Visit note: sewer inspection contractor, own workshop

The customer surveys town sewers and builds and repairs its own field equipment. It wants a tethered four-wheel inspection crawler with a pan-and-tilt camera head, 60 a year, for its own crews and sister depots.

**Where it works**
- Pipes of 200 to 400 mm true bore, with wet concrete, slime, roots and stones.
- Flooded stretches: IP68 at 10 m of water.
- Pipes are ventilated and gas-tested first, so no explosion certificate is needed.

**What it must do**
- Drive at 15 m/min or more and drag its cable with 70 N on clean wet concrete.
- Inspect a pipe joint all round without turning back, one full turn in 12 s or less. The camera must also look at least 120 degrees away from straight ahead, to both sides.
- Show a usable picture 3 m ahead in a 400 mm pipe.

**Getting it in and out**
- One person lowers it on a rope: 15 kg at most, with 400 N on the rope point.
- It is turned into the pipe inside a 1,000 mm manhole chamber, so it must be shorter than that with the cable plugged in.
- A stuck crawler is hauled back by its cable with 1,500 N.

**What it connects to**
- The customer keeps its reels and consoles. A reel holds 200 m of 8 mm cable with an aramid core and twelve conductors.
- The console gives 54 V DC, and the crawler may draw 135 W. The supply path measures 4.8 ohm out and back when warm.
- Video is PAL on a balanced pair, and commands are RS-485.

**Service and price**
- Crews swap a damaged camera head at the roadside with hand tools, in ten minutes.
- The workshop wants wear parts that it can change itself.
- Parts and labour should stay under 9,000 euros each. They won't pay for much tooling at this volume.

## Design

**What the pipe and the cable demand**

The 200 mm bore sets the cross-section, and the cable sets the drive. A pull of 70 N on wheels of 55 mm radius takes 70 x 0.055 / 2 = 1.9 N m a side. The hull must stand 1 bar, the tail 1,500 N and the rope point 400 N.

**Decisions**

1. **Filling a 200 mm bore without touching it.** The wheels are 110 mm across and the crawler is 148 mm over the tyres. In the smallest pipe the tyres stand on their 10 mm shoulders, which puts the pipe's axis 73.3 mm above the tyres' lowest line. The lamps then reach 97.2 mm from that axis and clear the wall by 2.8 mm. With 120 mm wheels the lamps would rise by 5 mm and hit the wall.

2. **A fixed neck, not a lift arm.** The head's axis lies at 72 mm, almost on the axis of a 200 mm pipe. An arm would help only in larger pipes, and would add a drive and sealed joints. The cost aim decides against it. In a 400 mm pipe the camera therefore sits 117 mm below the middle.

3. **Two motors in a narrow hull.** The gear pockets leave 48 mm between them, and two 28 mm motors side by side need 56 mm. They lie end to end instead, one for each side, and the crawler steers by skidding. A 16:32 bevel pair turns each middle shaft. Five spur gears of module 1 and 65 teeth then span the 260 mm wheelbase exactly. A chain would be lighter, but would need a tensioner inside the sealed hull.

4. **Enough torque at the wheel.** A 20 W motor at 6,000 rpm gives 32 mN m. Through 58:1 and 2:1, at an assumed 65% efficiency, that is 2.4 N m a side against the 1.9 needed. Both sides give 2 x 2.4 / 0.055 = 87 N. The wheels turn at 52 rpm. Brushed motors suffice because no explosion certificate is asked for.

5. **Wheels that carry shocks and keep water out.** Each axle's bearings stand 20 mm apart, and the wheel's middle is 21 mm outside the outer one. That bearing takes 2.05 times the wheel load, so it is a 6002. It sits in a boss that reaches into the hollow wheel. Two opposed lip seals run on a ground 14 mm track of 420 stainless: one holds gas in, the other holds water out. The hull and head are filled with 0.5 bar of dry gas, and relief valves open at 1 bar.

6. **Looking all round.** A head that pans only to a stop would have to unwind at every joint. Here the whole 100 mm barrel rolls endlessly on a hollow spindle, with a slip ring for the wires, and the camera pod tilts in a fork.
   - *Roll:* a 2.6 kg head with its mass 10 mm off the axis needs 0.26 N m, and I allow 0.3 N m for the seal. The gearmotor's 285:1 and the 20:70 gears give 0.8 N m at 36 degrees/s.
   - *Tilt:* a 0.6 kg pod that is 15 mm out of balance needs 0.09 N m plus seal drag. The gearmotor and a 40:1 worm give 0.35 N m.
   - Slip clutches let go at 1.0 and 0.45 N m, so a knock against the wall spares the small gearheads.
   - Acetal bumpers stand 27 mm ahead of the window frame.

7. **A head that comes off at the roadside.** The neck is a keyed twelve-way plug, held by one M36 x 1.5 ring. At 25 N m the ring clamps with 25 / (0.2 x 0.036) = 3.5 kN, more than seven times what the overhanging head needs to keep the joint shut. The tether uses the same plug pattern, which saves design and stock.

8. **Coming back out.** The tail hinges upward by 98.7 degrees, so the cable can run straight up the manhole. Two 6 mm pins carry 750 N each. Their shear is 27 MPa, and bending is 750 x 3.5 / 21.2 = 124 MPa. The lead passes 4 mm under the pivot, so its length hardly changes.

9. **Power at the far end of 200 m.** If 24 V were sent through 4.8 ohm, at most 24² / (4 x 4.8) = 30 W could arrive. The crawler therefore takes 54 V and steps it down on board. Drives, lamps and head draw 5.2 A at 24 V, or 125 W, which is about 135 W with converter losses. At that load 36 V remain at the crawler.

10. **Light.** Two 20 W halogen lamps in series on 24 V stand above the hull, and LEDs ring the lens for close work. The lamp unit has its own plug.

**Making 60 a year**

- *Hull, covers, fork, pod:* milled from 6061 and anodised. Billet needs no tooling, which serves the price aim. The motor room is 83 mm deep, so its corners have an 11 mm radius for a stout cutter.
- *Axles and spindle:* turned from 420, with hardened and ground seal tracks. Each track has a run-out groove for the wheel.
- *Neck and coupling rings, connector shells, trunnions:* turned from 316, for sewage.
- *Spur gears:* hobbed from 16MnCr5 and hardened. All ten are alike.
- *Tyres:* natural rubber, compression moulded and bonded to turned discs. This mould is the main tooling.
- *Roll motor plate and eye plate:* laser cut.
- *Bought:* gearmotors, bevel gears, bearings, seals, slip ring, camera module, window, bulbs, contact inserts and valves.

**Wires**

- The tail lead enters through a gland to the supply board. The head lead runs over the driver board, clear of the bevel gears, to the nose.
- Six loose wires coil inside the spindle up to the slip ring.
- The pod's eight wires pass through the hollow lower trunnion. Two loops in the pod take up the tilt.
- The head board's five plugs each have a different number of ways, so their leads can't be swapped.

**Assembly and service**

1. Press gears and bearings onto their shafts. Lower the motors on their brackets into the body, then fit the bevel wheels and shafts.
2. Build the tail on the bench and bolt it on.
3. Fit side plates with seals, nose, boards, cover, lamps, guards and wheels.
4. Hang the empty pod in the fork, thread its wires, then fit camera, window and tilt drive.
5. Build spindle, bearing, clutch and roll drive into the barrel cap, and close the barrel.
6. Screw on head and tether, fill with gas and test under water.

A wheel comes off with one M6 screw. The side plates have jacking threads, so the workshop can reach gears and seals.

**Check against the brief**

| Target | Verdict |
|---|---|
| 200 to 400 mm bore | Met in a clean, even bore: 2.8 mm at the lamps in 200 mm; for steps and stones see the weak spots |
| Under 1,000 mm long | Met: 869 mm from bumper to cable boot |
| 15 kg | To be weighed: specified at 12 kg; the pieces add up to an estimated 13.3 kg, so 1.3 kg must go or the specification must be corrected |
| 15 m/min | Met: 18 m/min on the flat, 16.9 on the tyres' shoulders |
| 70 N pull | To be tested: the drives give 87 N, the tyres about 80 N on clean concrete |
| Full turn in 12 s | Met: 10 s |
| 120 degrees each way | Met: 135 |
| Picture at 3 m | To be tested |
| IP68, 10 m | To be tested; the water there stands about 0.5 bar above the gas, so the maker must first confirm the plain outer axle seals for that, or pressure types must replace them |
| 1,500 N on the cable | Pins hold: 124 MPa, where annealed stainless yields at about 200; the potted aramid anchor is to be tested |
| 400 N on the rope point | Met: about 55 MPa in the eye plate; the nearer tail pin takes 200 + 400 x 30 / 17.5 = 886 N, or 146 MPa in bending, both below the same 200 MPa |
| 54 V, 135 W | Not shown, and with no reserve: 125 W leaves 10 W for converter losses and the hull boards' logic. Both must be measured at peak load; if they take more, the lamps must dim while the drives peak |
| Cable, PAL and RS-485 | To be tested over 200 m: eight of the twelve contacts carry power, four bus and video |
| Wear parts | Met: a wheel comes off with one screw, and the side plates open up gears and seals |
| Head swap in ten minutes | To be timed |
| 9,000 euros | Not costed; billet parts, the fixed neck and bought drives serve it |

**Weak spots not yet settled**

- In slime the tyres pass only an estimated 35 to 60 N, which shortens the reach. The buyer has still to say how far it must get there.
- A plastic pipe of 200 mm outside and 188 mm inside is too small, and a stepped joint in a 200 mm pipe can touch the lamps. So can a stone under the tyres. I must ask the buyer what step to allow for; more than 2.8 mm needs smaller lamps.
- The supply board's converter runs hot in the sealed hull. The first unit must be measured.

design.py (build123d, millimetres) builds the pieces and their assembly, and ends with product, the parts list, where each made piece names the folder of its shop programs. Part 1 of 4:

FILE: design.py
"""Tethered four-wheel sewer inspection crawler with a pan-and-tilt camera head.

x runs from the front axle toward the tail, and the crawler's left side is -y.
"""
from functools import cache
from math import acos, atan, cos, degrees, hypot, pi, radians, sin, tan

from build123d import *


# ---------------------------------------------------------------- fits and standards
SLIP, TIGHT, PILOT = 0.04, 0.03, 0.03  # off a spigot; on a pressed seat; in a hole for a bought pin or pilot
JOURNAL, HOUSING, EASY = 0.005, 0.015, 0.01  # k5 under a bearing; N7 round an outer ring that turns, H7 round one that stands
END_FLOAT, DOWEL_TIGHT = 0.15, 0.02  # of a shaft between its seats; off the hole of a pressed dowel
LEAD = 0.4  # lead-in of bores and seats
EDGE_BREAK = 0.3  # on edges that a hand meets: in the program on the top cover and side plates, by tumbling on smaller pieces
DOWEL_SLOT = 1  # the second of two dowels stands in a slot that is so much longer than wide
PITCH = {1.6: 0.35, 2: 0.4, 2.5: 0.45, 3: 0.5, 4: 0.7, 5: 0.8, 6: 1, 8: 1.25}
CLEARANCE = {1.6: 1.8, 2: 2.4, 2.5: 2.9, 3: 3.4, 4: 4.5, 5: 5.5, 6: 6.6}
HEAD_D = {1.6: 3, 2: 3.8, 2.5: 4.5, 3: 5.5, 4: 7, 5: 8.5}  # ISO 4762
COUNTERBORE = {3: 6, 4: 8, 5: 9.5}
SUNK = 2.24  # ISO 10642 head, in diameters
CORD, GROOVE_W, GROOVE_DEPTH = 2, 2.7, 1.5  # O-rings of the hull
GLAND_W = 2.65  # groove for a 2 mm O-ring on a spigot
FINE_CORD, FINE_GROOVE_W, FINE_GROOVE_DEPTH = 1.5, 2.1, 1.15  # O-rings of the head
VALVE_CORD, VALVE_GROOVE_W, VALVE_GROOVE_DEPTH = 1, 1.35, 0.75  # O-rings under the valves
B6901, B6002, B6800, B3805 = (12, 24, 6), (15, 32, 9), (10, 19, 5), (25, 37, 10)  # bore, outside, width
B688, B683, MR95 = (8, 16, 5), (3, 7, 3), (5, 9, 3)
RUN_OUT = 1.5, 0.4  # for the grinding wheel at a seal's track: its width, and how much smaller it is
BOARD_T = 1.6
SIDES = LEFT, RIGHT = -1, 1

# ---------------------------------------------------------------- hull
WHEELBASE, WHEEL_D = 260, 110
AXLE_Z = WHEEL_D / 2
BODY_FRONT, BODY_REAR, BODY_BOTTOM, BODY_TOP = -42, 302, 15, 103
HALF_WIDTH, FACE_Y, FLANGE_Z = 39, 32, 95
PLATE_T = HALF_WIDTH - FACE_Y
POCKET_Y, POCKET_R, WAIST_R = 24, 34.2, 11  # gear pockets
CAVITY_Y, CAVITY_Z, CAVITY_R, END_WALL = 17, 20, 11, 16  # motor room
PAD_Z, PAD_LENGTH = 30, 70  # raised floor under the motor brackets
LEDGE_Y, LEDGE_Z = 25.5, 98  # the boards' corners, which have no copper underneath, lie on it
BOARD_GAP, BOARD_LAND, GAP_PAD = 1.3, 3.25, (44, 7.5, 1.5)  # it is sunk from so far off their screws, and soft insulating pads there take their heat
RIM_SEAL = 3.2  # from the ledge's wall to the cover seal
PORT_D = 24  # bores in the end walls
SEAL_LAND = 2.7  # from the gear pocket to the side seal
SIDE_SCREW_ROWS, SIDE_SCREW_FRONT = (22, 88), -35
TAIL_SIDE_SCREWS = [(318, 43), (311, 77)]
SIDE_DOWELS = [(-26, 20), (290, 89)]
JACK_SPOTS = [(-25, 89), (288, 21)]  # M4 threads for screws that push a side plate off
PLATE_REAR, PLATE_CHAMFER = 333, 4
BOSS_D, BOSS_Y, WHEEL_BEARING_Y = 40, 57, 36.5  # the boss reaches into the wheel, so that its bearing stands 20 from the body's
AXLE_HOLE, IDLER_RELIEF = 22, 15  # in the side plates
RAIL_LENGTH, RAIL_Y, RAIL_Z, RAIL_H = 126, 49, 70, 12  # carries the side guard
GUARD_LENGTH, GUARD_Y, GUARD_BOTTOM, GUARD_TOP, GUARD_CHAMFER, GUARD_END, GUARD_HEEL = 158, 55, 24, 101, 14, 12, 7
GUARD_SCREW_PITCH, GUARD_SCREW_Y, GUARD_SCREW_Z = 50, 45, 84
COVER_TOP, COVER_EAVE, COVER_FLAT = 122, 112, 20
COVER_NOSE, COVER_TAIL = 13, 18  # 45 degree ends
COVER_SCREW_FIRST, COVER_SCREW_PITCH, COVER_SCREW_Y, COVER_SCREW_Z, NOTCH_R = -13, 61, 34.5, 107.5, 4.1
COVER_ROOM, COVER_LOW, COVER_HIGH = (70, 280), 108, 116.5  # hollow of the cover
VALVE_X, VALVE_WELL_D, VALVE_WELL_Z = 52, 28, 111
VALVE_BOSS_D, VALVE_SHANK, VALVE_FLANGE_D, VALVE_FLANGE_T, VALVE_COLLAR_T, VALVE_SEAL_D = 16, 8, 13, 1.5, 3.5, 9
STEM_D, STEM_PITCH, STEM_L, STEM_TIP = 7.7, 0.794, 5, 1.3  # 8V1 tyre valve thread with its plain tip
VALVE_CAP_D, VALVE_CAP_H = 16, 7.5
VENT_X, VENT_Y, VENT_WELL_D, VENT_DEPTH = 36.5, 14.5, 10, 4  # the hull's relief valve
VENT_THREAD, VENT_SHANK, VENT_WALL, VENT_SEAL_D = 5, 5, 10, 5.5
DRAIN_D, DRAIN_SINK, DRAIN_END = 4, 0.5, 11  # a hole and a slot drain the two wells to the right side
NOSE_LENGTH, NOSE_W, NOSE_H, NOSE_CHAMFER = 53, 66, 74, 10
NOSE_SCREWS, NOSE_GRIP = (18, 24), 30
END_SEAL_D, REAR_SPIGOT = 30, 8
END_GROOVE = END_SEAL_D - 0.6, END_SEAL_D - 0.6 + 2 * GROOVE_W
REAR_END, REAR_HEEL, REAR_LOW, REAR_HIGH = 340, 317, 42, 92
REAR_SCREW_Y, REAR_SCREW_ROWS, REAR_GRIP = 20, (30, 86), 10
SLOT_FRONT, SLOT_W, SLOT_R = 306, 24.5, 6.5

# ---------------------------------------------------------------- wheel drive
GEAR_M, GEAR_TEETH, GEAR_W, GEAR_BORE, BACKLASH = 1, 65, 6, 14, 0.08
GEAR_HOLES, GEAR_HOLE_D, GEAR_HOLE_R = 6, 15, 19.5
GEAR_GAP = 0.5
STATIONS = [k * GEAR_M * GEAR_TEETH for k in range(5)]
AXLES, IDLERS, MIDDLE = STATIONS[::4], STATIONS[1::2], STATIONS[2]
POCKET_W = FACE_Y - POCKET_Y
KEY_W, KEY_L, KEY_DEPTH, KEYWAY_TOP = 3, 6, 1.8, 8.4  # DIN 6885 A 3 x 3 x 6
COLLAR_D, AXLE_COLLAR_D, ABUTMENT_D = 15.6, 17, 12.5
BEVEL_M, BEVEL_PINION, BEVEL_WHEEL, BEVEL_FACE = 1, 16, 32, 5
BEVEL_BORE, BEVEL_HUB, PINION_HUB = 8, 16, 13
BEVEL_KEY_W, BEVEL_KEY_L, BEVEL_KEY_DEPTH, BEVEL_KEYWAY_TOP = 2, 8, 1.2, 5  # DIN 6885 A 2 x 2 x 8
BEVEL_BACK, BEVEL_SCREW, PINION_BACK, PINION_SCREW = 14, 11.5, 24.5, 20.5  # from the apex
MOTOR_OFFSET, MOTOR_FACE, MOTOR_D, MOTOR_L, MOTOR_SHAFT, MOTOR_PILOT, MOTOR_PCD = 2.5, 28, 28, 98, 6, 16, 22
BRACKET_T, BRACKET_WALL, BRACKET_FOOT, BRACKET_W, BRACKET_PILOT, BRACKET_HOLE = 5, 4, 15, 33.6, 2, 14
FLAT = 0.5  # depth of a set screw's flat
TRACK_D, SHAFT_SEAL_D, SHAFT_SEAL_W, WIPER_W = 14, 24, 6, 4  # the seals' track is smaller than the journal behind it

# ---------------------------------------------------------------- wheels
WHEEL_Y, TYRE_W, TYRE_CROWN = 50, 24, 10  # in a 200 mm bore the tyres stand on their shoulders, and the lamps clear its wall by 3
DISC_D, DISC_W, RIM_D, RIM_W = 85, 23.5, 80, 21
TREADS, TREAD_W, TREAD_DEPTH, TREAD_END_D = 36, 3.6, 3, 96  # the grooves keep their depth round the shoulders
HUB_D, RIM_WALL, WEB_T = 24, 3, 4  # inner side of the disc
DRIVE_D, DRIVE_AF, DRIVE_L, HUB_DEPTH = 12, 10, 6, 19
HUB_Z, AXLE_CONE = BOSS_Y + 1 - WHEEL_Y, 1.5  # the hub sits on the end of the seals' track, under the tyre's middle

# ---------------------------------------------------------------- lamps
LAMP_X, LAMP_Y, LAMP_Z = -7, 24, 144
LAMP_D, LAMP_L, BEZEL_D, BEZEL_L = 42, 54, 45, 17
LAMP_THREAD, LAMP_GLASS_D, GLASS_T = 41, 39, 3
MR11_D, MR11_RIM = 35, 2  # MR11 bulb, GU4 base
POST_T, POST_HALF, POST_TOP, POST_SHOULDER, POST_WAIST = 28, 44, 163, 10, 12
FOOT_T, FOOT_REAR, POST_GRIP = 4.5, 10, 32.5
DUCT_X, DUCT_W, DUCT_L = 20, 10, 28  # wire way in the lamp bracket
LAMP_COLLAR_D, LAMP_COLLAR_L, LAMP_PIN_Z, LAMP_WALL = 29, 8, 4.5, 6  # the set screw enters a bore that the O-ring passes without touching
DOG_D, DOG_L = 2.5, 2  # ISO 4028 M4
LAMP_WAY, LAMP_WAY_PITCH = 10, 0.75  # the cover's thread for the lamps' socket

# ---------------------------------------------------------------- plug and socket, alike at neck and tail
# The key enters 14 from home, the ring's thread at 9, the contacts at 4.5 and the O-ring at 3. The live half has the contact sockets.
PLUG_D, PLUG_L, PLUG_GROOVE_D = 26, 21, 23  # 26 H8/f7 with an O-ring 23 x 2
PLUG_LAND, PLUG_GROOVE, SOCKET_LAND, SOCKET_L = 6, 1.5, 7, 26
GUIDE_D, GUIDE_KEY, GUIDE_BLEND, GUIDE_PLAY, GUIDE_TIP = 22, (3.1, 12.8), 2.7, 0.05, 0.5  # a key is its radius and its reach
AIR_D, AIR_W = 28, 4.15  # takes the air that the O-ring drives in, at under 1 bar
FLANGE_D, FLANGE_T, SHANK_D = 34, 5, 28
RING_THREAD, NECK_D, RING_D, RING_L, RING_REACH = 36, 42, 45, 28, 18
RING_GROOVES, RING_RELIEF = (6, 13, 20), 33.5
RING_SKIRT = 9  # plain bore ahead of the thread
LOCK_M, LOCK_Z = 3, 3  # a ring's lock screw, in its skirt
STUB_THREAD, STUB_RELIEF, STUB_COLLAR, LOCK_GROOVE_D, LOCK_GROOVE_W = 9.5, 2.5, 1.25, 34, 4.15  # it bears on the floor of a groove, behind a collar that it can't pass
HOOK_D, HOOK_Z = 4, 4.5  # holes in the neck ring for a pin spanner
INSERT_D, INSERT_KEY, INSERT_PLAY = 18, (4.1, 10.2), 0.05  # keyed contact inserts, potted in epoxy
PIN_INSERT_L, SOCKET_INSERT_L, CONTACT_L, INSERT_GAP = 14, 20, 5, 0.5
CUP_D, PLUG_FLOOR = 15, 1  # room for the solder cups behind a plug's insert
SOCKET_FLOOR = PLUG_FLOOR + PIN_INSERT_L + INSERT_GAP + SOCKET_INSERT_L

# ---------------------------------------------------------------- head; u runs rearward from the tilt axis
HEAD_Z, TILT_X, BARREL_D = 72, -295, 100
NECK_X = -125  # end of the nose's threaded stub
CAP_X, CAP_L, CAP_CONE, CAP_FACE_D = -137, 28, 22, 64
CAP_SPIGOT_D, CAP_SPIGOT_L, CAP_SCREW_R, CAP_GRIP = 76, 13, 43, 9
ROLL_SEAL_D, ROLL_SEAL_W, ROLL_SEAT = 38, 7, 8.5  # the neck ring keeps the seal in
BARREL_U = CAP_X - CAP_L - TILT_X
GAP_HALF, GAP_U, GAP_R = 27, 60, 6.5
ARM_Z, ARM_HALF, ARM_TIP, ARM_ROOT, ARM_GAP, SCOOP_END = 35.5, 34.5, -41, 87, 0.2, 105
ROOM_U, NARROW_D, NARROW_U = 91, 62, 63  # inside of the barrel
HEAD_VENT_U, HEAD_VENT_Y, HEAD_VENT_Z = 82, -37, -8  # seat of the head's relief valve, in the left flank
ARM_SCREWS, ARM_SCREW_Y, ARM_SCREW_Z = (-25, 25, 75), 21.5, 40
BUMPER_R, BUMPER_SCREW_Y, BUMPER_SCREW_Z, BUMPER_GRIP = 51, 13, 31.6, 10
DOME_R, DOME_Z, CHANNEL_HALF, CHANNEL_END, CHANNEL_Z, DOME_BLEND = 21.5, 43, 15, 80, 45.5, 25  # hollow of an arm cover
ARM_SEAL = 2.1  # from that hollow to its seal
WIRE_SLOT_U, WIRE_SLOT = 72.5, (11, 18)
# roll drive
ROLL_M, ROLL_TEETH, ROLL_PINION, ROLL_FACE, ROLL_BOSS, ROLL_BACKLASH = 0.5, 70, 20, 5, 4, 0.05
ROLL_CENTRES = ROLL_M * (ROLL_TEETH + ROLL_PINION) / 2
ROLL_MOTOR_D, ROLL_MOTOR_L, ROLL_MOTOR_PCD, SMALL_SHAFT = 16, 56, 10, 3  # a four-stage gearhead of 25, a motor of 25 and an encoder of 6
PILLAR_R, PILLAR_SHORT, PILLAR_STUD, ROLL_PLATE_T, ROLL_PLATE_D = 27, 6, 8, 3, 68
GEAR_ROOM_D, PINION_ROOM_D, GEAR_ROOM_Z, PLATE_ROOM_D, PLATE_ROOM_Z = 40, 15, 22, 69, 34  # the gears and the motor's plate lie inside the cap
ROLL_DOWEL_R, BUSH_D, BUSH_L = 28, 4.5, 3  # the pinion's stub runs in a bush in the cap
HEAD_BOARD_D, ROLL_BOSS_D = 72, 27.4  # the boss passes the circlip's lugs
HEAD_VALVE_R, HEAD_VALVE_ANGLE, HEAD_WELL_D, HEAD_WELL_DEPTH, HEAD_VALVE_TAP = 30.5, -45, 17, 19.5, 10
NUT_THREAD, NUT_D, NUT_AF, NUT_T, MAGNET_D, MAGNET_T = 24, 36, 32, 4.5, 4, 3
NUT_HOLE_R, NUT_PIN_D, NUT_SLIT_W, NUT_SLIT_Y, NUT_LEAF = 15, 2.5, 0.5, 8, 1.5
WAVE_FREE, WAVE_T, WAVES = 1.5, 1.1, 4  # so pressed, the wave washer gives 230 N and the clutch slips at 1 N m
CAPSULE_D, CAPSULE_L, CAPSULE_SCREW_R, ROTOR_D, ROTOR_HOLE = 12.5, 20, 9, 6, 6.3
CHAMBER_D = 16  # in the spindle, for its lead's slack and plug
ROLL_BEARING_X = CAP_X - ROLL_SEAT
ROLL_GEAR_X = ROLL_BEARING_X - B3805[2]
NUT_X = ROLL_GEAR_X - ROLL_BOSS - ROLL_FACE - WAVE_T
ROLL_PLATE_X = CAP_X - PLATE_ROOM_Z
SPINDLE_END = ROLL_PLATE_X - 0.5
HEAD_BOARD_X = ROLL_PLATE_X - ROLL_PLATE_T - PILLAR_SHORT
# tilt drive
WORM_M, WORM_D, WORM_TEETH, WORM_WHEEL_W, WORM_BACKLASH = 0.5, 7, 40, 4, 0.03
WORM_CENTRES, WORM_Z, WORM_SKEW = (WORM_D + WORM_M * WORM_TEETH) / 2, 38, 20
WORM_LEAD, WORM_HELIX = pi * WORM_M, degrees(atan(WORM_M / WORM_D))
WORM_START, WORM_END, WORM_HUB, WORM_BACK = -5.5, 4.5, 7.2, 11
FAR_SEAT, NEAR_SEAT, WORM_FLOAT = -6.5, 11.5, 0.05  # the worm's two bearings take its thrust, one each way
TILT_WALL, TILT_FACE, TILT_MOTOR_D, TILT_MOTOR_L, TILT_PILOT_D, TILT_MOTOR_PCD = 15.5, 18.5, 13, 38, 6, 9.5
TILT_FOOT_T, TILT_FOOT_R, TILT_FOOT_RIM, WHEEL_ROOM = 4, 14, 17.5, 11
TROUGH_HALF, TROUGH_FROM, TROUGH_TO = 7.3, 12.5, 58
TRUNNION_D, TRUNNION_Z, TRUNNION_BORE, TRUNNION_SCREW_Z, SET_SCREW_WAY = 10, 17.5, 4.5, 22.2, 16
LAND_D, LAND_BORE, LAND_GROOVE_D, LAND_GROOVE_W = 11, 11.2, 13.6, 2  # the O-ring stands in the fork, and the stainless trunnion turns in it
TIP_D, TIP_L, TIP_HOLE, TIP_SEAT_D, TIP_SEAT_L = 6.6, 3, 7, 9, 2  # the hollow trunnion's tip enters an O-ring that lies beyond the set screw
TIP_LEAD = 1.5  # an 18 degree cone leads that O-ring from the trunnion's bore into its seat
TRUNNION_SEAT_Z = ARM_Z - B688[2]
LAND_Z = (GAP_HALF + TRUNNION_SEAT_Z) / 2
SPRING_FREE, SPRING_T = 1, 0.87  # so pressed, the disc spring gives 400 N and the clutch slips at 0.45 N m, on the bearing's ring and under the nut
STOP_U, STOP_OUT, TILT_RANGE = 49, 4, 135  # the pin stands free behind the pod, whose sides meet it at 140 degrees
# camera pod
POD_FRONT, POD_REAR, POD_W, POD_H, POD_CHAMFER = -40, 42, 60, 53, 12
POD_BEZEL_T, LUG_L, LUG = 7, 16, 11
LUG_RELIEF = 0.3  # behind the lugs, so that the bezel seats only on the pod's front, round the window
POD_SCREWS, POD_GRIP = (24.5, 21), 19.5
WINDOW_D, WINDOW_OPEN, WINDOW_FLARE, WINDOW_SEAL_D = 48, 42, 2.5, 42
WINDOW_FLOAT = 0.12  # the O-ring holds the window off the pod
WINDOW_GROOVE = WINDOW_SEAL_D - 0.4, WINDOW_SEAL_D - 0.4 + 2 * GROOVE_W
WINDOW_GROOVE_DEPTH = 1.45  # its 2 mm O-ring stays squeezed behind a window that is 0.1 thin
HOLDER_D, HOLDER_DEPTH, HOLDER_T, HOLDER_SCREW_R, LED_WIRE_R, LED_WIRE_HOLE = 40, 10, 3, 16.8, 16.2, 5
POD_ROOM, POD_ROOM_END = (38, 28), 30
CAMERA_D, CAMERA_L, LENS_D, FOCUS, HOOD_D = 20, 22, 13, 1.5, 19
POD_LEAD_D, CLIP_T, CLIP_W, CLIP_REACH, CLIP_U = 2, 0.5, 4, 4, 32  # the pod lead's P-clips, on the camera and on the lower arm

# ---------------------------------------------------------------- tail
TAIL_Z, PIVOT_X, PIVOT_D, TAIL_SWING = 69, 324, 6, 98.7
PIVOT_UP = 4  # above the lead, whose length then hardly changes as the tail swings
PIVOT_Z = TAIL_Z + PIVOT_UP
LINK_W, LINK_H, LINK_L, LINK_GAP = 24, 26, 42, 11
EYE_PLATE_T, EYE_PLATE_D, EYE_Y, EYE_LUG_D, EYE_HOLE = 5, 42, -30, 17, 8.4
SHELL_D, SHELL_L, SHELL_THREAD, SHELL_SPIGOT = 38, 63, 16, 13
BACK_THREAD, BACK_L, BACK_CONE, SLEEVE_D, BOOT_D = 20, 50, 17, 22, 14
TETHER_D, LEAD_D = 8, 5
SHELL_X = PIVOT_X + LINK_L + EYE_PLATE_T
PLUG_X = SHELL_X + SHELL_L
BACK_X = PLUG_X + RING_L - RING_REACH + 1

# ---------------------------------------------------------------- boards
BOARD_L, BOARD_W, BOARD_HOLES = 68, 50, (29, 21.5)
DRIVER_X, SUPPLY_X = 106, 202
JST = {"XH": (2.5, 4.9, 14, 6.1), "PH": (2, 3.9, 9.6, 4.8), "ZH": (1.5, 3, 3.5, 6), "SH": (1, 3, 6.3, 3)}  # pitch, ends, depth, height, mated
PLUG_OVERHANG = 2
# name: family, ways, the end of the board, y; the head lead's plug has a way more than the motor's that faces it, so that the two can't be swapped
DRIVER_PLUGS = {"Lamp plug": ("XH", 4, -1, 8.5), "Left motor plug": ("PH", 6, -1, -7.5), "Driver link plug": ("XH", 6, 1, -8), "Right motor plug": ("PH", 6, 1, 9.5)}
SUPPLY_PLUGS = {"Supply link plug": ("XH", 6, -1, -8.5), "Head lead plug": ("PH", 7, -1, 9.5), "Tail lead plug": ("XH", 8, 1, 0)}
# name: ways, x, y, turn; no two have the same number of ways, so that their leads can't be swapped
HEAD_PLUGS = {"Slip ring plug": (6, -16, 0, 90), "Roll plug": (7, 9.25, -12.5, 180), "Tilt plug": (2, 0, -20, 0), "Pod plug": (8, 2.5, 19.5, 0), "Angle plug": (3, -10, 17, 0)}
KEYHOLE_W, KEYHOLE_L = 4, 8.5  # beside the rotor's hole in the head board, so that the slip ring's plug passes
# name: ways, and the place of its mouth on the camera's back
CAMERA_PLUGS = {"Camera plug": (8, 0, -1), "Ring plug": (2, 4, 6.5)}


# ================================================================ frames and patterns
def frame(origin, z, x=None):
    return Location(Plane(origin, x_dir=x, z_dir=z) if x else Plane(origin, z_dir=z))


def across(x, y, side, z=AXLE_Z):
    """On a cross axis, y out from the middle; its z points outward and its y down."""
    return frame((x, side * y, z), (0, side, 0), (side, 0, 0))


def forward(x, y=0, z=HEAD_Z):
    return frame((x, y, z), (-1, 0, 0), (0, 1, 0))


def rearward(x, y=0, z=TAIL_Z):
    return frame((x, y, z), (1, 0, 0), (0, 1, 0))


def within(base, places):
    return [base.inverse() * place for place in places]


def on(base, places):
    return [base * place for place in places]


def circle_of(radius, count, start=0, z=0):
    return [Rot(0, 0, start + 360 * k / count) * Pos(radius, 0, z) for k in range(count)]


FLIP, TO_X, TO_Y = Rot(180, 0, 0), Rot(0, 90, 0), Rot(-90, 0, 0)
WAISTS = [(a + b) / 2 for a, b in zip(STATIONS, STATIONS[1:])]
SIDE_SCREW_SPOTS = [(x, z) for x in (SIDE_SCREW_FRONT, *WAISTS) for z in SIDE_SCREW_ROWS]
GUARD_SCREW_X = [MIDDLE + k * GUARD_SCREW_PITCH for k in (-1, 0, 1)]
PLATE_AT = {s: frame((0, s * FACE_Y, AXLE_Z), (0, -1, 0), (1, 0, 0)) for s in SIDES}
GUARD_AT = {s: Pos(MIDDLE, s * HALF_WIDTH, RAIL_Z) * Rot(0, 0, 90 - 90 * s) for s in SIDES}
APEX_AT = {s: frame((MIDDLE, s * MOTOR_OFFSET, AXLE_Z), (s, 0, 0), (0, s, 0)) for s in SIDES}
COVER_AT, POST_AT, REAR_AT = Pos(0, 0, BODY_TOP), Pos(LAMP_X, 0, COVER_TOP), Pos(BODY_REAR, 0, TAIL_Z)
NOSE_AT, CAP_AT, HEAD_AT, LINK_AT = forward(BODY_FRONT), forward(CAP_X), Pos(TILT_X, 0, HEAD_Z), Pos(PIVOT_X, 0, TAIL_Z)
LAMP_AT = [forward(LAMP_X, s * LAMP_Y, LAMP_Z) for s in SIDES]
HOUSING_AT = [place * Rot(0, 0, 45 * s) for s, place in zip(SIDES, LAMP_AT)]
LAMP_SOCKET_AT = Pos(LAMP_X + DUCT_X, 0, COVER_LOW)
VENT_AT = Pos(VENT_X, VENT_Y, COVER_TOP - VENT_DEPTH)
HEAD_VENT_AT = across(HEAD_VENT_U, -HEAD_VENT_Y, LEFT, HEAD_VENT_Z)  # in the head
ARMS = [Location(), FLIP]  # upper and lower, in the head
SKEW = Rot(0, 0, -WORM_SKEW)  # the tilt bracket, in the head
WORM_ON = frame((0, WORM_CENTRES, WORM_Z), (1, 0, 0), (0, 1, 0))  # in the tilt bracket
WORM_AT = SKEW * WORM_ON  # in the head
HOLDER_AT = forward(POD_FRONT + HOLDER_DEPTH, z=0)  # in the head
BOARD_AT = {x: Pos(x, 0, LEDGE_Z) for x in (DRIVER_X, SUPPLY_X)}
GAP_PADS = [place * Pos(0, s * (CAVITY_Y + BOARD_W / 2) / 2, -BOARD_GAP) for place in BOARD_AT.values() for s in SIDES]
CAMERA_BACK = Pos(0, 0, -CAMERA_L) * FLIP  # in the camera
CAMERA_CLIP, ARM_CLIP = CAMERA_BACK * Pos(4.5, CAMERA_PLUGS["Camera plug"][2]), Pos(CLIP_U, 0, ARM_Z)  # the lead passes along x

# Each screw's place is the middle of the face that its head bears on.
SIDE_SCREWS = {s: [across(x, HALF_WIDTH, s, z) for x, z in SIDE_SCREW_SPOTS] for s in SIDES}
TAIL_SCREWS = {s: [across(x, HALF_WIDTH, s, z) for x, z in TAIL_SIDE_SCREWS] for s in SIDES}
DOWELS = {s: [across(x, FACE_Y, s, z) for x, z in SIDE_DOWELS] for s in SIDES}
JACK_HOLES = {s: [across(x, HALF_WIDTH, s, z) for x, z in JACK_SPOTS] for s in SIDES}
GUARD_SCREWS = {s: [Pos(x, s * GUARD_SCREW_Y, GUARD_SCREW_Z) for x in GUARD_SCREW_X] for s in SIDES}
COVER_SCREWS = [Pos(COVER_SCREW_FIRST + k * COVER_SCREW_PITCH, s * COVER_SCREW_Y, COVER_SCREW_Z) for s in SIDES for k in range(6)]
FRONT_SCREWS = [forward(BODY_FRONT - NOSE_GRIP, s * NOSE_SCREWS[0], HEAD_Z + t * NOSE_SCREWS[1]) for s in SIDES for t in SIDES]
REAR_SCREWS = [rearward(BODY_REAR + REAR_GRIP, s * REAR_SCREW_Y, z) for s in SIDES for z in REAR_SCREW_ROWS]
BOARD_SCREWS = [Pos(s * BOARD_HOLES[0], t * BOARD_HOLES[1], BOARD_T) for s in SIDES for t in SIDES]
POST_HOLES = [Pos(6, 0, 0), *(Pos(POST_T + FOOT_REAR / 2, s * 13, 0) for s in SIDES)]
POST_BOLT, POST_SCREWS = POST_HOLES[0] * Pos(0, 0, POST_GRIP), [place * Pos(0, 0, FOOT_T) for place in POST_HOLES[1:]]
DOG_HOLE = Pos(0, -LAMP_COLLAR_D / 2, -LAMP_PIN_Z) * Rot(90, 0, 0)  # in a lamp housing
LAMP_SET_SCREWS = within(POST_AT, [place * DOG_HOLE * Pos(0, 0, LAMP_WALL) for place in HOUSING_AT])
FOOT_MIDDLE = MOTOR_FACE - BRACKET_WALL - 4.5
FOOT_SCREWS = [Pos(s * 12.5 - MOTOR_OFFSET, PAD_Z + BRACKET_T - AXLE_Z, FOOT_MIDDLE) * TO_Y for s in SIDES]
FOOT_DOWELS = [Pos(s * 4.5 - MOTOR_OFFSET, PAD_Z - AXLE_Z, FOOT_MIDDLE) * TO_Y for s in SIDES]
MOTOR_SCREWS = [place * FLIP for place in circle_of(MOTOR_PCD / 2, 4, 45, MOTOR_FACE - BRACKET_WALL)]
CAP_SCREWS = [place * FLIP for place in circle_of(CAP_SCREW_R, 6, 0, CAP_L - CAP_GRIP)]
HEAD_WELL = Rot(0, 0, HEAD_VALVE_ANGLE) * Pos(HEAD_VALVE_R, 0, 0) * FLIP
CAP_DOWEL_AT = Pos(0, -CAP_SCREW_R, CAP_L)  # clocks the fork
PILLARS, ROLL_DOWELS = circle_of(PILLAR_R, 3, 60), circle_of(ROLL_DOWEL_R, 2, 90)
ROLL_MOTOR_SCREWS = [Pos(ROLL_CENTRES, s * ROLL_MOTOR_PCD / 2, 0) * FLIP for s in SIDES]
CAPSULE_SCREWS = circle_of(CAPSULE_SCREW_R, 3, 60)
ARM_COVER_SCREWS = [Pos(u, s * ARM_SCREW_Y, ARM_SCREW_Z) for u in ARM_SCREWS for s in SIDES]
BUMPER_SCREWS = [forward(ARM_TIP - BUMPER_GRIP, s * BUMPER_SCREW_Y, BUMPER_SCREW_Z) for s in SIDES]
TILT_SCREWS = [Rot(0, 0, angle) * Pos(TILT_FOOT_R, 0, ARM_Z + TILT_FOOT_T) for angle in (-30, 160)]
TILT_DOWELS = [Rot(0, 0, angle) * Pos(TILT_FOOT_R, 0, ARM_Z + TILT_FOOT_T) for angle in (-50, 180)]
TILT_PLATE_SCREWS, TILT_WEB = [Pos(x, 2.5, TILT_FACE) for x in (-9, -13.5)], 1.3
TILT_MOTOR_SCREWS = [Pos(s * TILT_MOTOR_PCD / 2, 0, TILT_FACE - TILT_WEB) * FLIP for s in SIDES]
POT_SCREWS = [Pos(0, s * 12, ARM_Z + 1.5) for s in SIDES]
STOP_PIN = Pos(STOP_U, 0, ARM_Z)  # on the lower arm
CLIP_SCREW = Pos(0, -CLIP_REACH, 2 * CLIP_T)  # in a P-clip
NECK_LOCKS, TAIL_LOCK = [Rot(0, 0, angle) * Pos(0, 0, LOCK_Z) * TO_Y for angle in (0, 180)], Pos(0, 0, LOCK_Z) * TO_Y  # on the ring's axis
HOOK_HOLES = [place * TO_X for place in circle_of(NECK_D / 2, 4, 45, HOOK_Z)]
DRAIN_AT = across(COVER_SCREW_FIRST + COVER_SCREW_PITCH, COVER_SCREW_Y, RIGHT, VALVE_WELL_Z - DRAIN_SINK + DRAIN_D / 2)  # in a screw's notch
BEZEL_SCREWS = [forward(POD_FRONT + LUG_L - POD_GRIP, s * POD_SCREWS[0], t * POD_SCREWS[1]) for s in SIDES for t in SIDES]
HOLDER_SCREWS = circle_of(HOLDER_SCREW_R, 2, 90, HOLDER_T + BOARD_T)
TRUNNION_SCREWS = [Pos(0, POD_W / 2, s * TRUNNION_SCREW_Z) * TO_Y for s in (1, -1)]

# Blind threads: size, depth, and how far under the screw's head they start; dowel holes: size and depth
SIDE_TAP, FOOT_TAP, BOARD_TAP, POST_TAP = (4, 10, PLATE_T), (4, 8, BRACKET_T), (3, 5.5, BOARD_T), (4, 8.5, 0)
NOSE_TAP, REAR_TAP, CAP_TAP, WHEEL_TAP = (5, 11, NOSE_GRIP), (5, 11, REAR_GRIP), (4, 8.5, CAP_GRIP), (6, 13, 0)
PILLAR_TAP, CAPSULE_TAP, POT_TAP, CLIP_TAP = (3, 6, 0), (2, 5, 0), (2, 4.5, 1.5), (2, 4, 2 * CLIP_T)
ARM_TAP, BUMPER_TAP, TILT_TAP = (3, 8.3, ARM_SCREW_Z - ARM_Z), (3, 7, BUMPER_GRIP), (2.5, 5, TILT_FOOT_T)
BEZEL_TAP, HOLDER_TAP = (3, 6.5, POD_GRIP), (2, 4.5, HOLDER_T + BOARD_T)
BODY_DOWEL, FOOT_DOWEL, TILT_DOWEL, STOP_HOLE = (4 - DOWEL_TIGHT, 6), (3 - DOWEL_TIGHT, 5), (2.5 - DOWEL_TIGHT, 4), 3 - DOWEL_TIGHT
PLATE_DOWEL, BRACKET_DOWEL, FORK_DOWEL, TILT_PIN_HOLE = (4 + PILOT, 4.3), 3 + PILOT, (4 + PILOT, 6.5), 2.5 + PILOT

PLATE_RELIEF = Pos(BODY_REAR - 1.5, FLANGE_Z - AXLE_Z + 1.5, 0)
SIDE_DOWEL_RUN = Vector(SIDE_DOWELS[1]) - Vector(SIDE_DOWELS[0])
PLATE_SLOT = frame(Vector(SIDE_DOWELS[1]) - (0, AXLE_Z), (0, 0, -1), SIDE_DOWEL_RUN)  # for the rear dowel, in line with the front one
SPANNER_HOLES = circle_of(6, 2, 45, VALVE_CAP_H)  # in the valve cap


# ================================================================ features
def outline(*corners):
    """A closed sketch through corners (a, b), or (a, b, chamfer)."""
    points = []
    for before, here, after in zip(corners[-1:] + corners[:-1], corners, corners[1:] + corners[:1]):
        spot = Vector(*here[:2])
        if len(here) > 2:
            points += [spot + (Vector(*other[:2]) - spot).normalized() * here[2] for other in (before, after)]
        else:
            points.append(spot)
    with BuildSketch() as sketch:
        Polygon(*points, align=None)
    face = sketch.sketch.face()
    return face if face.normal_at().Z > 0 else -face


def section(*corners):
    """The half section of a round piece about Z, through corners (diameter, z) or (diameter, z, chamfer)."""
    return Plane.XZ * outline(*((d / 2, *rest) for d, *rest in corners))


def ring(bore, outside, z0, z1, edge=0):
    edge = (edge,) if edge else ()
    return section((bore, z0, *edge * bool(bore)), (outside, z0, *edge), (outside, z1, *edge), (bore, z1, *edge * bool(bore)))


def groove(d, root, z, width):
    """Corners of a groove from z on, the way that the width's sign says."""
    return (d, z), (root, z), (root, z + width), (d, z + width)


def cut_round(places, *corners):
    tool = Solid.revolve(section((0, corners[0][1]), *corners, *([(0, corners[-1][1])] if corners[-1][0] else [])), 360, Axis.Z)
    add([place * tool for place in places], mode=Mode.SUBTRACT)


def drilled(places, d, top, bottom):
    cut_round(places, (d, top), (d, bottom))


def blind(places, d, depth):
    cut_round(places, (d, 0), (d, -depth), (0, -depth - 0.3 * d))


def seat(places, d, depth, lead=LEAD, top=0):
    """A flat-bottomed bore with a lead-in."""
    cut_round(places, (d + 2 * lead, top), (d, top - lead), (d, top - depth))


def tapped(places, m, depth, below=0):
    """A blind thread that starts so far below the screw's head; the drill goes 2.5 pitches on."""
    core, end = m - PITCH[m], -below - depth
    floor = end - 2.5 * PITCH[m]
    cut_round(places, (m, -below), (m, end), (core, end), (core, floor), (0, floor - 0.3 * core))


def reamed(places, d, depth, lead=0.3):
    """A blind dowel hole with a lead-in; the drill, 0.2 smaller, goes 0.6 on."""
    core, floor = round(d - 0.2, 1), -depth - 0.6
    cut_round(places, (d + 2 * lead, 0), (d, -0.3), (d, -depth), (core, -depth), (core, floor), (0, floor - 0.3 * core))


def counterbored(places, m, grip, above):
    cut_round(places, (COUNTERBORE[m], above), (COUNTERBORE[m], 0), (CLEARANCE[m], 0), (CLEARANCE[m], -grip))


def countersunk(places, m, grip):
    cut_round(places, (SUNK * m, 0), (CLEARANCE[m], (CLEARANCE[m] - SUNK * m) / 2), (CLEARANCE[m], -grip))


def vent_seat(place, deep):
    cut_round([place], (VENT_WELL_D, deep), (VENT_WELL_D, 0), (VENT_THREAD, 0), (VENT_THREAD, -VENT_WALL))


def block(x0, x1, y0, y1, z0, z1, mode=Mode.ADD):
    with Locations(((x0 + x1) / 2, (y0 + y1) / 2, (z0 + z1) / 2)):
        Box(abs(x1 - x0), abs(y1 - y0), abs(z1 - z0), mode=mode)


def rounded(x0, x1, y0, y1, radius, grow=0):
    with BuildSketch() as sketch:
        with Locations(((x0 + x1) / 2, (y0 + y1) / 2)):
            RectangleRounded(x1 - x0 + 2 * grow, y1 - y0 + 2 * grow, radius + grow)
    return sketch.sketch.face()


def keyed(d, key, grow=0, blend=0):
    """A round with a round key toward -y."""
    radius, reach = key
    with BuildSketch() as sketch:
        Circle(d / 2 + grow)
        with Locations((0, radius - reach)):
            Circle(radius + grow)
        if blend:
            split(bisect_by=Plane.YZ)
            fillet([v for v in sketch.vertices() if v.X > 1 and v.Y < -1], blend - grow)
            mirror(about=Plane.YZ)
    return sketch.sketch.face()


def pocket(face, place, depth):
    """Sinks a sketch into the face that looks along the place's z."""
    extrude(place * face, depth, dir=-Plane(place).z_dir, mode=Mode.SUBTRACT)


def dowel_slot(d):
    return key_outline(d + DOWEL_SLOT, d)


def slotted(place, d, depth, lead=0.3):
    """A dowel's slot along the place's x, with a lead-in: it holds across, and lets the distance to the other dowel scatter."""
    pocket(dowel_slot(d), place, depth)
    extrude(place * FLIP * dowel_slot(d + 2 * lead), lead, taper=45, mode=Mode.SUBTRACT)


def track(path, middle, width):
    """A seal's groove along path(middle)."""
    return Face(path(middle + width / 2).outer_wire(), [path(middle - width / 2).outer_wire()])


def half_tooth(module, teeth, r, backlash):
    """Half the angle of a 20 degree involute tooth at radius r."""
    pitch_r, angle = module * teeth / 2, radians(20)
    at = acos(min(1, pitch_r * cos(angle) / r))
    return (pi * module / 2 - backlash) / (2 * pitch_r) + tan(angle) - angle - tan(at) + at


def gear_outline(module, teeth, backlash, turn=0):
    """Involute teeth, with one on +x."""
    pitch_r = module * teeth / 2
    root, tip = pitch_r - 1.25 * module, pitch_r + module
    blend = 0.3 * module  # the hob's corner
    start = max(root + blend, pitch_r * cos(radians(20)))
    heel, edges = half_tooth(module, teeth, start, backlash), []
    toe = heel + blend / root
    for k in range(teeth):
        middle = 2 * pi * k / teeth + radians(turn)
        polar = lambda r, a: Vector(r * cos(middle + a), r * sin(middle + a))
        flank = lambda r, way: polar(r, way * half_tooth(module, teeth, r, backlash))
        for way in SIDES:
            edges.append(Edge.make_three_point_arc(*(flank(r, way) for r in (start, (start + tip) / 2, tip))))
            edges.append(Edge.make_line(polar(root, way * toe), flank(start, way)))
        edges.append(Edge.make_three_point_arc(flank(tip, -1), polar(tip, 0), flank(tip, 1)))
        edges.append(Edge.make_three_point_arc(polar(root, toe), polar(root, pi / teeth), polar(root, 2 * pi / teeth - toe)))
    face = Face(Wire(edges))
    return face if face.normal_at().Z > 0 else -face


# ================================================================ hull
def gear_room(grow=0):
    """Outline of a gear pocket: five linked circles, the front axle at the origin."""
    with BuildSketch() as sketch:
        with Locations(*((x, 0) for x in STATIONS)):
            Circle(POCKET_R + grow)
        fillet([v for v in sketch.vertices() if abs(v.Y) > 1], WAIST_R - grow)
    return sketch.sketch.face()


def ledge(grow=0):
    return rounded(BODY_FRONT + END_WALL, BODY_REAR - END_WALL, -LEDGE_Y, LEDGE_Y, CAVITY_R, grow)


def motor_room(x0=BODY_FRONT + END_WALL, x1=BODY_REAR - END_WALL):
    return rounded(x0, x1, -CAVITY_Y, CAVITY_Y, CAVITY_R)


def board_relief():
    half = BOARD_HOLES[0] - BOARD_LAND
    return rounded(-half, half, -LEDGE_Y, LEDGE_Y, 3.2)


def motor_wells():
    return motor_room(x1=MIDDLE - PAD_LENGTH / 2), motor_room(x0=MIDDLE + PAD_LENGTH / 2)


def make_body():
    with BuildPart() as body:
        block(BODY_FRONT, BODY_REAR, -FACE_Y, FACE_Y, BODY_BOTTOM, FLANGE_Z)
        block(BODY_FRONT, BODY_REAR, -HALF_WIDTH, HALF_WIDTH, FLANGE_Z, BODY_TOP)
        top = Pos(0, 0, BODY_TOP)
        pocket(ledge(), top, BODY_TOP - LEDGE_Z)
        pocket(motor_room(), top, BODY_TOP - PAD_Z)
        for well in motor_wells():
            pocket(well, top, BODY_TOP - CAVITY_Z)
        pocket(track(ledge, RIM_SEAL, GROOVE_W), top, GROOVE_DEPTH)
        for side in SIDES:
            face = across(0 if side == RIGHT else WHEELBASE, FACE_Y, side)
            pocket(gear_room(), face, POCKET_W)
            pocket(track(gear_room, SEAL_LAND, GROOVE_W), face, GROOVE_DEPTH)
            for stations, (bore, outside, width) in ((AXLES, B6901), (STATIONS[1:4], B6800)):
                places = [across(x, POCKET_Y, side) for x in stations]
                seat(places, outside + EASY, width)
                drilled(places, outside - 4, 0, CAVITY_Y - POCKET_Y)
            tapped(SIDE_SCREWS[side], *SIDE_TAP)
            reamed(DOWELS[side], *BODY_DOWEL)
            tapped(on(APEX_AT[side], FOOT_SCREWS), *FOOT_TAP)
            reamed(on(APEX_AT[side], FOOT_DOWELS), *FOOT_DOWEL)
        drilled(COVER_SCREWS, 4, 0, FLANGE_Z - COVER_SCREW_Z)
        for board in BOARD_AT.values():
            pocket(board_relief(), board, BOARD_GAP)
            tapped(on(board, BOARD_SCREWS), *BOARD_TAP)
        seat([NOSE_AT, rearward(BODY_REAR)], PORT_D, END_WALL + 4)
        tapped(FRONT_SCREWS, *NOSE_TAP)
        tapped(REAR_SCREWS, *REAR_TAP)
    return body.part


def rear_profile(x):
    """Bottom and top of the rear block at x."""
    return (BODY_BOTTOM + (REAR_LOW - BODY_BOTTOM) * (x - REAR_HEEL) / (REAR_END - REAR_HEEL),
            BODY_TOP + (REAR_HIGH - BODY_TOP) * (x - BODY_REAR) / (REAR_END - BODY_REAR))


def plate_outline():
    low, high = rear_profile(PLATE_REAR)
    step, top = BODY_REAR + 0.2, FLANGE_Z - 0.1
    corners = [(BODY_FRONT, BODY_BOTTOM), (REAR_HEEL, BODY_BOTTOM), (PLATE_REAR, low), (PLATE_REAR, high), (step, rear_profile(step)[1]), (step, top), (BODY_FRONT, top)]
    return outline(*((x, z - AXLE_Z) for x, z in corners))


def rail(grow=0):
    return rounded(-RAIL_LENGTH / 2, RAIL_LENGTH / 2, -RAIL_H / 2, RAIL_H / 2, 4.5, grow)


WHEEL_SEAT_L = WHEEL_BEARING_Y - FACE_Y + B6002[2] + END_FLOAT


@cache
def make_left_plate():
    high = BOSS_Y - FACE_Y
    with BuildPart() as plate:
        extrude(plate_outline(), PLATE_T)
        chamfer(plate.edges().filter_by(Axis.Y).group_by(Axis.X)[-1].sort_by(Axis.Z)[-1], PLATE_CHAMFER)
        with Locations(PLATE_RELIEF):
            Cylinder(3, 2 * PLATE_T, mode=Mode.SUBTRACT)  # relief for the body's corner
        with BuildSketch():
            with Locations(*((x, 0) for x in AXLES)):
                Circle(BOSS_D / 2)
        extrude(amount=high)
        extrude(Pos(MIDDLE, RAIL_Z - AXLE_Z) * rail(), RAIL_Y - FACE_Y)
        axles = [Pos(x, 0, 0) for x in AXLES]
        seat([place * FLIP for place in axles], B6002[1] + EASY, WHEEL_SEAT_L)
        seat(axles, SHAFT_SEAL_D, SHAFT_SEAL_W + WIPER_W, top=high)
        drilled(axles, AXLE_HOLE, high, 0)
        idlers = [Pos(x, 0, 0) * FLIP for x in STATIONS[1:4]]
        seat(idlers, B6800[1] + EASY, B6800[2] + END_FLOAT)
        drilled(idlers, IDLER_RELIEF, 0, -B6800[2] - 0.5)
        countersunk(within(PLATE_AT[LEFT], SIDE_SCREWS[LEFT] + TAIL_SCREWS[LEFT]), 4, PLATE_T)
        reamed(within(PLATE_AT[LEFT], [DOWELS[LEFT][0] * FLIP]), *PLATE_DOWEL)
        slotted(PLATE_SLOT, *PLATE_DOWEL)
        drilled(within(PLATE_AT[LEFT], JACK_HOLES[LEFT]), 4, 0, -PLATE_T)
        drilled(within(PLATE_AT[LEFT], GUARD_SCREWS[LEFT]), 4, 0, RAIL_Z - RAIL_H / 2 - GUARD_SCREW_Z)
    return plate.part


def make_right_plate():
    with BuildPart() as plate:
        add(mirror(make_left_plate(), about=Plane.XY, mode=Mode.PRIVATE))
    return plate.part


def guard_hollows():
    """The seat for the rail, and a pocket below it that saves weight."""
    return rail(0.1), rounded(-RAIL_LENGTH / 2, RAIL_LENGTH / 2, GUARD_BOTTOM - RAIL_Z + GUARD_HEEL, -RAIL_H / 2 - 4, 6.5)

def make_side_guard():
    """Fills the space between the wheels, so that roots and stones can't wedge there."""
    thick, top, bottom = GUARD_Y - HALF_WIDTH, GUARD_TOP - RAIL_Z, GUARD_BOTTOM - RAIL_Z
    with BuildPart() as guard:
        extrude(Plane.YZ * outline((0, bottom), (thick, bottom, GUARD_HEEL), (thick, top, GUARD_CHAMFER), (0, top)), GUARD_LENGTH / 2, both=True)
        half = GUARD_LENGTH / 2
        extrude(outline((-half, 0), (half, 0), (half, thick, GUARD_END), (-half, thick, GUARD_END)), top - bottom, both=True, mode=Mode.INTERSECT)
        for hollow in guard_hollows():
            pocket(hollow, Rot(90, 0, 0), RAIL_Y - HALF_WIDTH + 0.3)
        counterbored(within(GUARD_AT[RIGHT], GUARD_SCREWS[RIGHT]), 4, GUARD_SCREW_Z - RAIL_Z, GUARD_TOP - GUARD_SCREW_Z)
    return guard.part


def cover_rooms():
    """The hollows under the cover, each with its ceiling; a boss stays for the valve's thread."""
    boss = Pos(VALVE_X, 0) * Wire.make_circle(VALVE_BOSS_D / 2)
    low = Face(rounded(BODY_FRONT + END_WALL, COVER_ROOM[1], -LEDGE_Y, LEDGE_Y, 6.5).outer_wire(), [boss])
    return [(low, COVER_LOW), (rounded(*COVER_ROOM, -LEDGE_Y, LEDGE_Y, 6.5), COVER_HIGH)]


def screw_notch(x, y):
    return Pos(x, y) * Rot(0, 0, 90 if y > 0 else -90) * rounded(-NOTCH_R, 16, -NOTCH_R, NOTCH_R, 4)


def vent_drain():
    return Pos(VENT_X, VENT_Y) * rounded(-DRAIN_D / 2, DRAIN_D / 2, 0, COVER_SCREW_Y - VENT_Y, 1.6)


def make_top_cover():
    high, eave = COVER_TOP - BODY_TOP, COVER_EAVE - BODY_TOP
    with BuildPart() as cover:
        extrude(Plane.YZ.offset(BODY_FRONT) * outline((-HALF_WIDTH, 0), (HALF_WIDTH, 0), (HALF_WIDTH, eave), (COVER_FLAT, high), (-COVER_FLAT, high), (-HALF_WIDTH, eave)), BODY_REAR - BODY_FRONT)
        extrude(Plane.XZ * outline((BODY_FRONT, 0), (BODY_REAR, 0), (BODY_REAR, high, COVER_TAIL), (BODY_FRONT, high, COVER_NOSE)), HALF_WIDTH, both=True, mode=Mode.INTERSECT)
        for room, ceiling in cover_rooms():
            extrude(room, ceiling - BODY_TOP, mode=Mode.SUBTRACT)
        for place in within(COVER_AT, COVER_SCREWS):  # the screw heads lie in notches of the edge
            x, y, z = place.position
            extrude(Pos(0, 0, z) * screw_notch(x, y), high, mode=Mode.SUBTRACT)
        drilled(within(COVER_AT, COVER_SCREWS), CLEARANCE[4], 0, -high)
        seat([Pos(VALVE_X, 0, high)], VALVE_WELL_D, COVER_TOP - VALVE_WELL_Z, 1)
        drilled([Pos(VALVE_X, 0, 0)], 8, high, 0)  # M8 x 1 for the fill valve
        blind(within(COVER_AT, [DRAIN_AT]), DRAIN_D, COVER_SCREW_Y - DRAIN_END)
        vent_seat(COVER_AT.inverse() * VENT_AT, VENT_DEPTH)
        pocket(vent_drain(), Pos(0, 0, high), VENT_DEPTH)
        drilled(within(COVER_AT, [LAMP_SOCKET_AT]), LAMP_WAY, COVER_TOP - COVER_LOW, 0)
        tapped(within(COVER_AT, on(POST_AT, POST_HOLES)), *POST_TAP)
    return cover.part


def socket_corners(mouth):
    """The inside of a socket whose mouth looks along +z: seal bore, guide bore and air room, then the seat of the contact insert."""
    step, floor, bore = mouth - SOCKET_LAND, mouth - SOCKET_L, GUIDE_D + 2 * GUIDE_PLAY
    return ((PLUG_D, mouth, 0.6), (PLUG_D, step), (bore, step, 0.3), *groove(bore, AIR_D, floor + AIR_W, -AIR_W)[:3], (INSERT_D, floor, 0.3), (INSERT_D, mouth - SOCKET_FLOOR))


def stub_grooves(mouth):
    """The lock screw's groove and the thread's relief outside a socket: diameter, start and width."""
    relief = mouth - STUB_THREAD - STUB_RELIEF
    return (LOCK_GROOVE_D, relief - STUB_COLLAR - LOCK_GROOVE_W, LOCK_GROOVE_W), (RING_RELIEF, relief, STUB_RELIEF)


def stub_corners(mouth):
    return *(corner for sizes in stub_grooves(mouth) for corner in groove(RING_THREAD, *sizes)), (RING_THREAD, mouth, 1)


def guide(grow=0):
    return keyed(GUIDE_D, GUIDE_KEY, grow, GUIDE_BLEND)


def socket_keyways(mouth):
    pocket(guide(GUIDE_PLAY), Pos(0, 0, mouth), SOCKET_L)
    pocket(keyed(INSERT_D, INSERT_KEY), Pos(0, 0, mouth), SOCKET_FLOOR)


def nose_section():
    mouth, bar = BODY_FRONT - NECK_X, 2 * hypot(NOSE_W / 2, NOSE_H / 2 - NOSE_CHAMFER) + 2
    floor = mouth - SOCKET_FLOOR
    return section((16, -6, LEAD), (PORT_D - SLIP, -6, 0.6), (PORT_D - SLIP, 0), (round(bar), 0), (round(bar), NOSE_LENGTH), (RING_THREAD, NOSE_LENGTH),
                   *stub_corners(mouth), *socket_corners(mouth), (16, floor))


def nose_outline():
    return outline(*((x * NOSE_W / 2, y * NOSE_H / 2, NOSE_CHAMFER) for x, y in ((1, 1), (-1, 1), (-1, -1), (1, -1))))


def end_seal_groove():
    return ring(*END_GROOVE, 0, GROOVE_DEPTH)


def make_nose():
    with BuildPart() as nose:
        revolve(nose_section())
        extrude(nose_outline(), 100, both=True, mode=Mode.INTERSECT)
        revolve(end_seal_groove(), mode=Mode.SUBTRACT)
        counterbored(within(NOSE_AT, FRONT_SCREWS), 5, NOSE_GRIP, NOSE_LENGTH - NOSE_GRIP)
        socket_keyways(BODY_FRONT - NECK_X)
    return nose.part


GLAND_AT = forward(BODY_REAR - REAR_SPIGOT, z=TAIL_Z)


def tail_slot():
    return rounded(SLOT_FRONT - BODY_REAR, REAR_END - BODY_REAR + 20, -SLOT_W / 2, SLOT_W / 2, SLOT_R)


def rear_outline():
    corners = [(BODY_REAR, BODY_BOTTOM), (REAR_HEEL, BODY_BOTTOM), (REAR_END, REAR_LOW), (REAR_END, REAR_HIGH), (BODY_REAR, BODY_TOP)]
    return Plane.XZ * outline(*((x - BODY_REAR, z - TAIL_Z) for x, z in corners))


def make_rear_block():
    with BuildPart() as rear:
        extrude(rear_outline(), FACE_Y, both=True)
        revolve(TO_X * section((0, -REAR_SPIGOT), (PORT_D - SLIP, -REAR_SPIGOT, 0.6), (PORT_D - SLIP, 0), (0, 0)), Axis.X)
        revolve(TO_X * end_seal_groove(), Axis.X, mode=Mode.SUBTRACT)
        pocket(tail_slot(), Pos(0, 0, BODY_TOP - TAIL_Z), BODY_TOP - TAIL_Z + LINK_H / 2)
        drilled(within(REAR_AT, [GLAND_AT]), 12, 0, BODY_REAR - REAR_SPIGOT - SLOT_FRONT)  # M12 x 1.5 for the gland
        counterbored(within(REAR_AT, REAR_SCREWS), 5, REAR_GRIP, REAR_END - BODY_REAR)
        for side in SIDES:
            seat(within(REAR_AT, [across(PIVOT_X, FACE_Y, side, PIVOT_Z)]), PIVOT_D - DOWEL_TIGHT, FACE_Y, 0.3)
            tapped(within(REAR_AT, TAIL_SCREWS[side]), *SIDE_TAP)
    return rear.part


def valve_cap_section():
    core, floor = round(STEM_D - STEM_PITCH, 1), STEM_L + 1.3
    return section((STEM_D, 0), (VALVE_CAP_D, 0, LEAD), (VALVE_CAP_D, VALVE_CAP_H, LEAD), (0, VALVE_CAP_H), (0, floor), (core, floor), (core, STEM_L), (STEM_D, STEM_L))


def make_valve_cap():
    with BuildPart() as cap:
        revolve(valve_cap_section())
        drilled(SPANNER_HOLES, 2, 0, -2.5)
    return cap.part


# ================================================================ wheel drive
BRACKET_SIDES, BRACKET_FLOOR = [side * BRACKET_W / 2 - MOTOR_OFFSET for side in SIDES], PAD_Z - AXLE_Z


def bracket_outline():
    left, right = BRACKET_SIDES
    return outline((left, BRACKET_FLOOR), (right, BRACKET_FLOOR), (right, MOTOR_D / 2, 3), (left, MOTOR_D / 2, 3))


def make_motor_bracket():
    """Its wall is thin and its motor screws are sunk, so that the pinion sits close to the gearhead's bearings."""
    wall = MOTOR_FACE - BRACKET_WALL
    with BuildPart() as bracket:
        extrude(Pos(0, 0, wall) * bracket_outline(), BRACKET_WALL)
        block(*BRACKET_SIDES, BRACKET_FLOOR, BRACKET_FLOOR + BRACKET_T, MOTOR_FACE - BRACKET_FOOT, wall)
        seat([Pos(0, 0, MOTOR_FACE)], MOTOR_PILOT + PILOT, BRACKET_PILOT, 0.3)
        drilled([Location()], BRACKET_HOLE, MOTOR_FACE, wall)
        countersunk(MOTOR_SCREWS, 3, BRACKET_WALL)
        drilled(FOOT_SCREWS, CLEARANCE[4], 0, -BRACKET_T)
        seat([place * FLIP for place in FOOT_DOWELS], BRACKET_DOWEL, BRACKET_T, 0.3)
    return bracket.part


def make_spur_gear():
    with BuildPart() as gear:
        extrude(gear_outline(GEAR_M, GEAR_TEETH, BACKLASH), GEAR_W)
        cut_round([Location()], (GEAR_BORE + 2 * LEAD, GEAR_W), (GEAR_BORE, GEAR_W - LEAD), (GEAR_BORE, LEAD), (GEAR_BORE + 2 * LEAD, 0))
        block(0, KEYWAY_TOP, -KEY_W / 2, KEY_W / 2, 0, GEAR_W, Mode.SUBTRACT)
        drilled(circle_of(GEAR_HOLE_R, GEAR_HOLES, 30), GEAR_HOLE_D, GEAR_W, 0)
    return gear.part


KEY_AT = Pos(GEAR_BORE / 2 - KEY_DEPTH, 0, GEAR_GAP + GEAR_W / 2) * TO_X  # the floor of a keyseat
COLLAR_Z = GEAR_GAP + GEAR_W


def key_outline(length, width):
    with BuildSketch() as sketch:
        SlotOverall(length, width)
    return sketch.sketch.face()


def keyseat(place=KEY_AT, length=KEY_L, width=KEY_W):
    """P9, so that the key sits tight."""
    return place * key_outline(length, width - 0.02)


def idler_corners():
    """From the inner bearing's shoulder outward: gear seat, collar and outer journal."""
    journal, end = B6800[0] + JOURNAL, POCKET_W + B6800[2] - 0.2
    return ((journal, 0), (ABUTMENT_D, 0), (ABUTMENT_D, GEAR_GAP), (GEAR_BORE + TIGHT, GEAR_GAP, 0.3), (GEAR_BORE + TIGHT, COLLAR_Z), (COLLAR_D, COLLAR_Z), (COLLAR_D, POCKET_W - GEAR_GAP),
            (ABUTMENT_D, POCKET_W - GEAR_GAP), (ABUTMENT_D, POCKET_W), (journal, POCKET_W), (journal, end, LEAD), (0, end))


def idler_section():
    return section((0, -B6800[2]), (B6800[0] + JOURNAL, -B6800[2], LEAD), *idler_corners())


def make_idler_shaft():
    with BuildPart() as shaft:
        revolve(idler_section())
    return shaft.part


BEVEL_SHOULDER, DRIVE_SHAFT_END = MOTOR_OFFSET + BEVEL_BACK - POCKET_Y, -17.5
BEVEL_KEY_AT = Pos(BEVEL_BORE / 2 - BEVEL_KEY_DEPTH, 0, BEVEL_SHOULDER - 0.5 - BEVEL_KEY_L / 2) * TO_X


def bevel_keyseat():
    return keyseat(BEVEL_KEY_AT, BEVEL_KEY_L, BEVEL_KEY_W)


def drive_shaft_section():
    return section((0, DRIVE_SHAFT_END), (BEVEL_BORE - 0.02, DRIVE_SHAFT_END, LEAD), (BEVEL_BORE - 0.02, BEVEL_SHOULDER), (B6800[0] + JOURNAL, BEVEL_SHOULDER, LEAD), *idler_corners())


def make_drive_shaft():
    with BuildPart() as shaft:
        revolve(drive_shaft_section())
        extrude(keyseat(), KEY_W, mode=Mode.SUBTRACT)
        extrude(bevel_keyseat(), BEVEL_KEY_W, mode=Mode.SUBTRACT)
    return shaft.part


AXLE_SHOULDER, AXLE_END = WHEEL_BEARING_Y - POCKET_Y, WHEEL_Y - POCKET_Y + HUB_DEPTH
FLATS_Z = AXLE_END - DRIVE_L - 0.5
TRACK_START, TRACK_END = AXLE_SHOULDER + B6002[2], FLATS_Z - AXLE_CONE
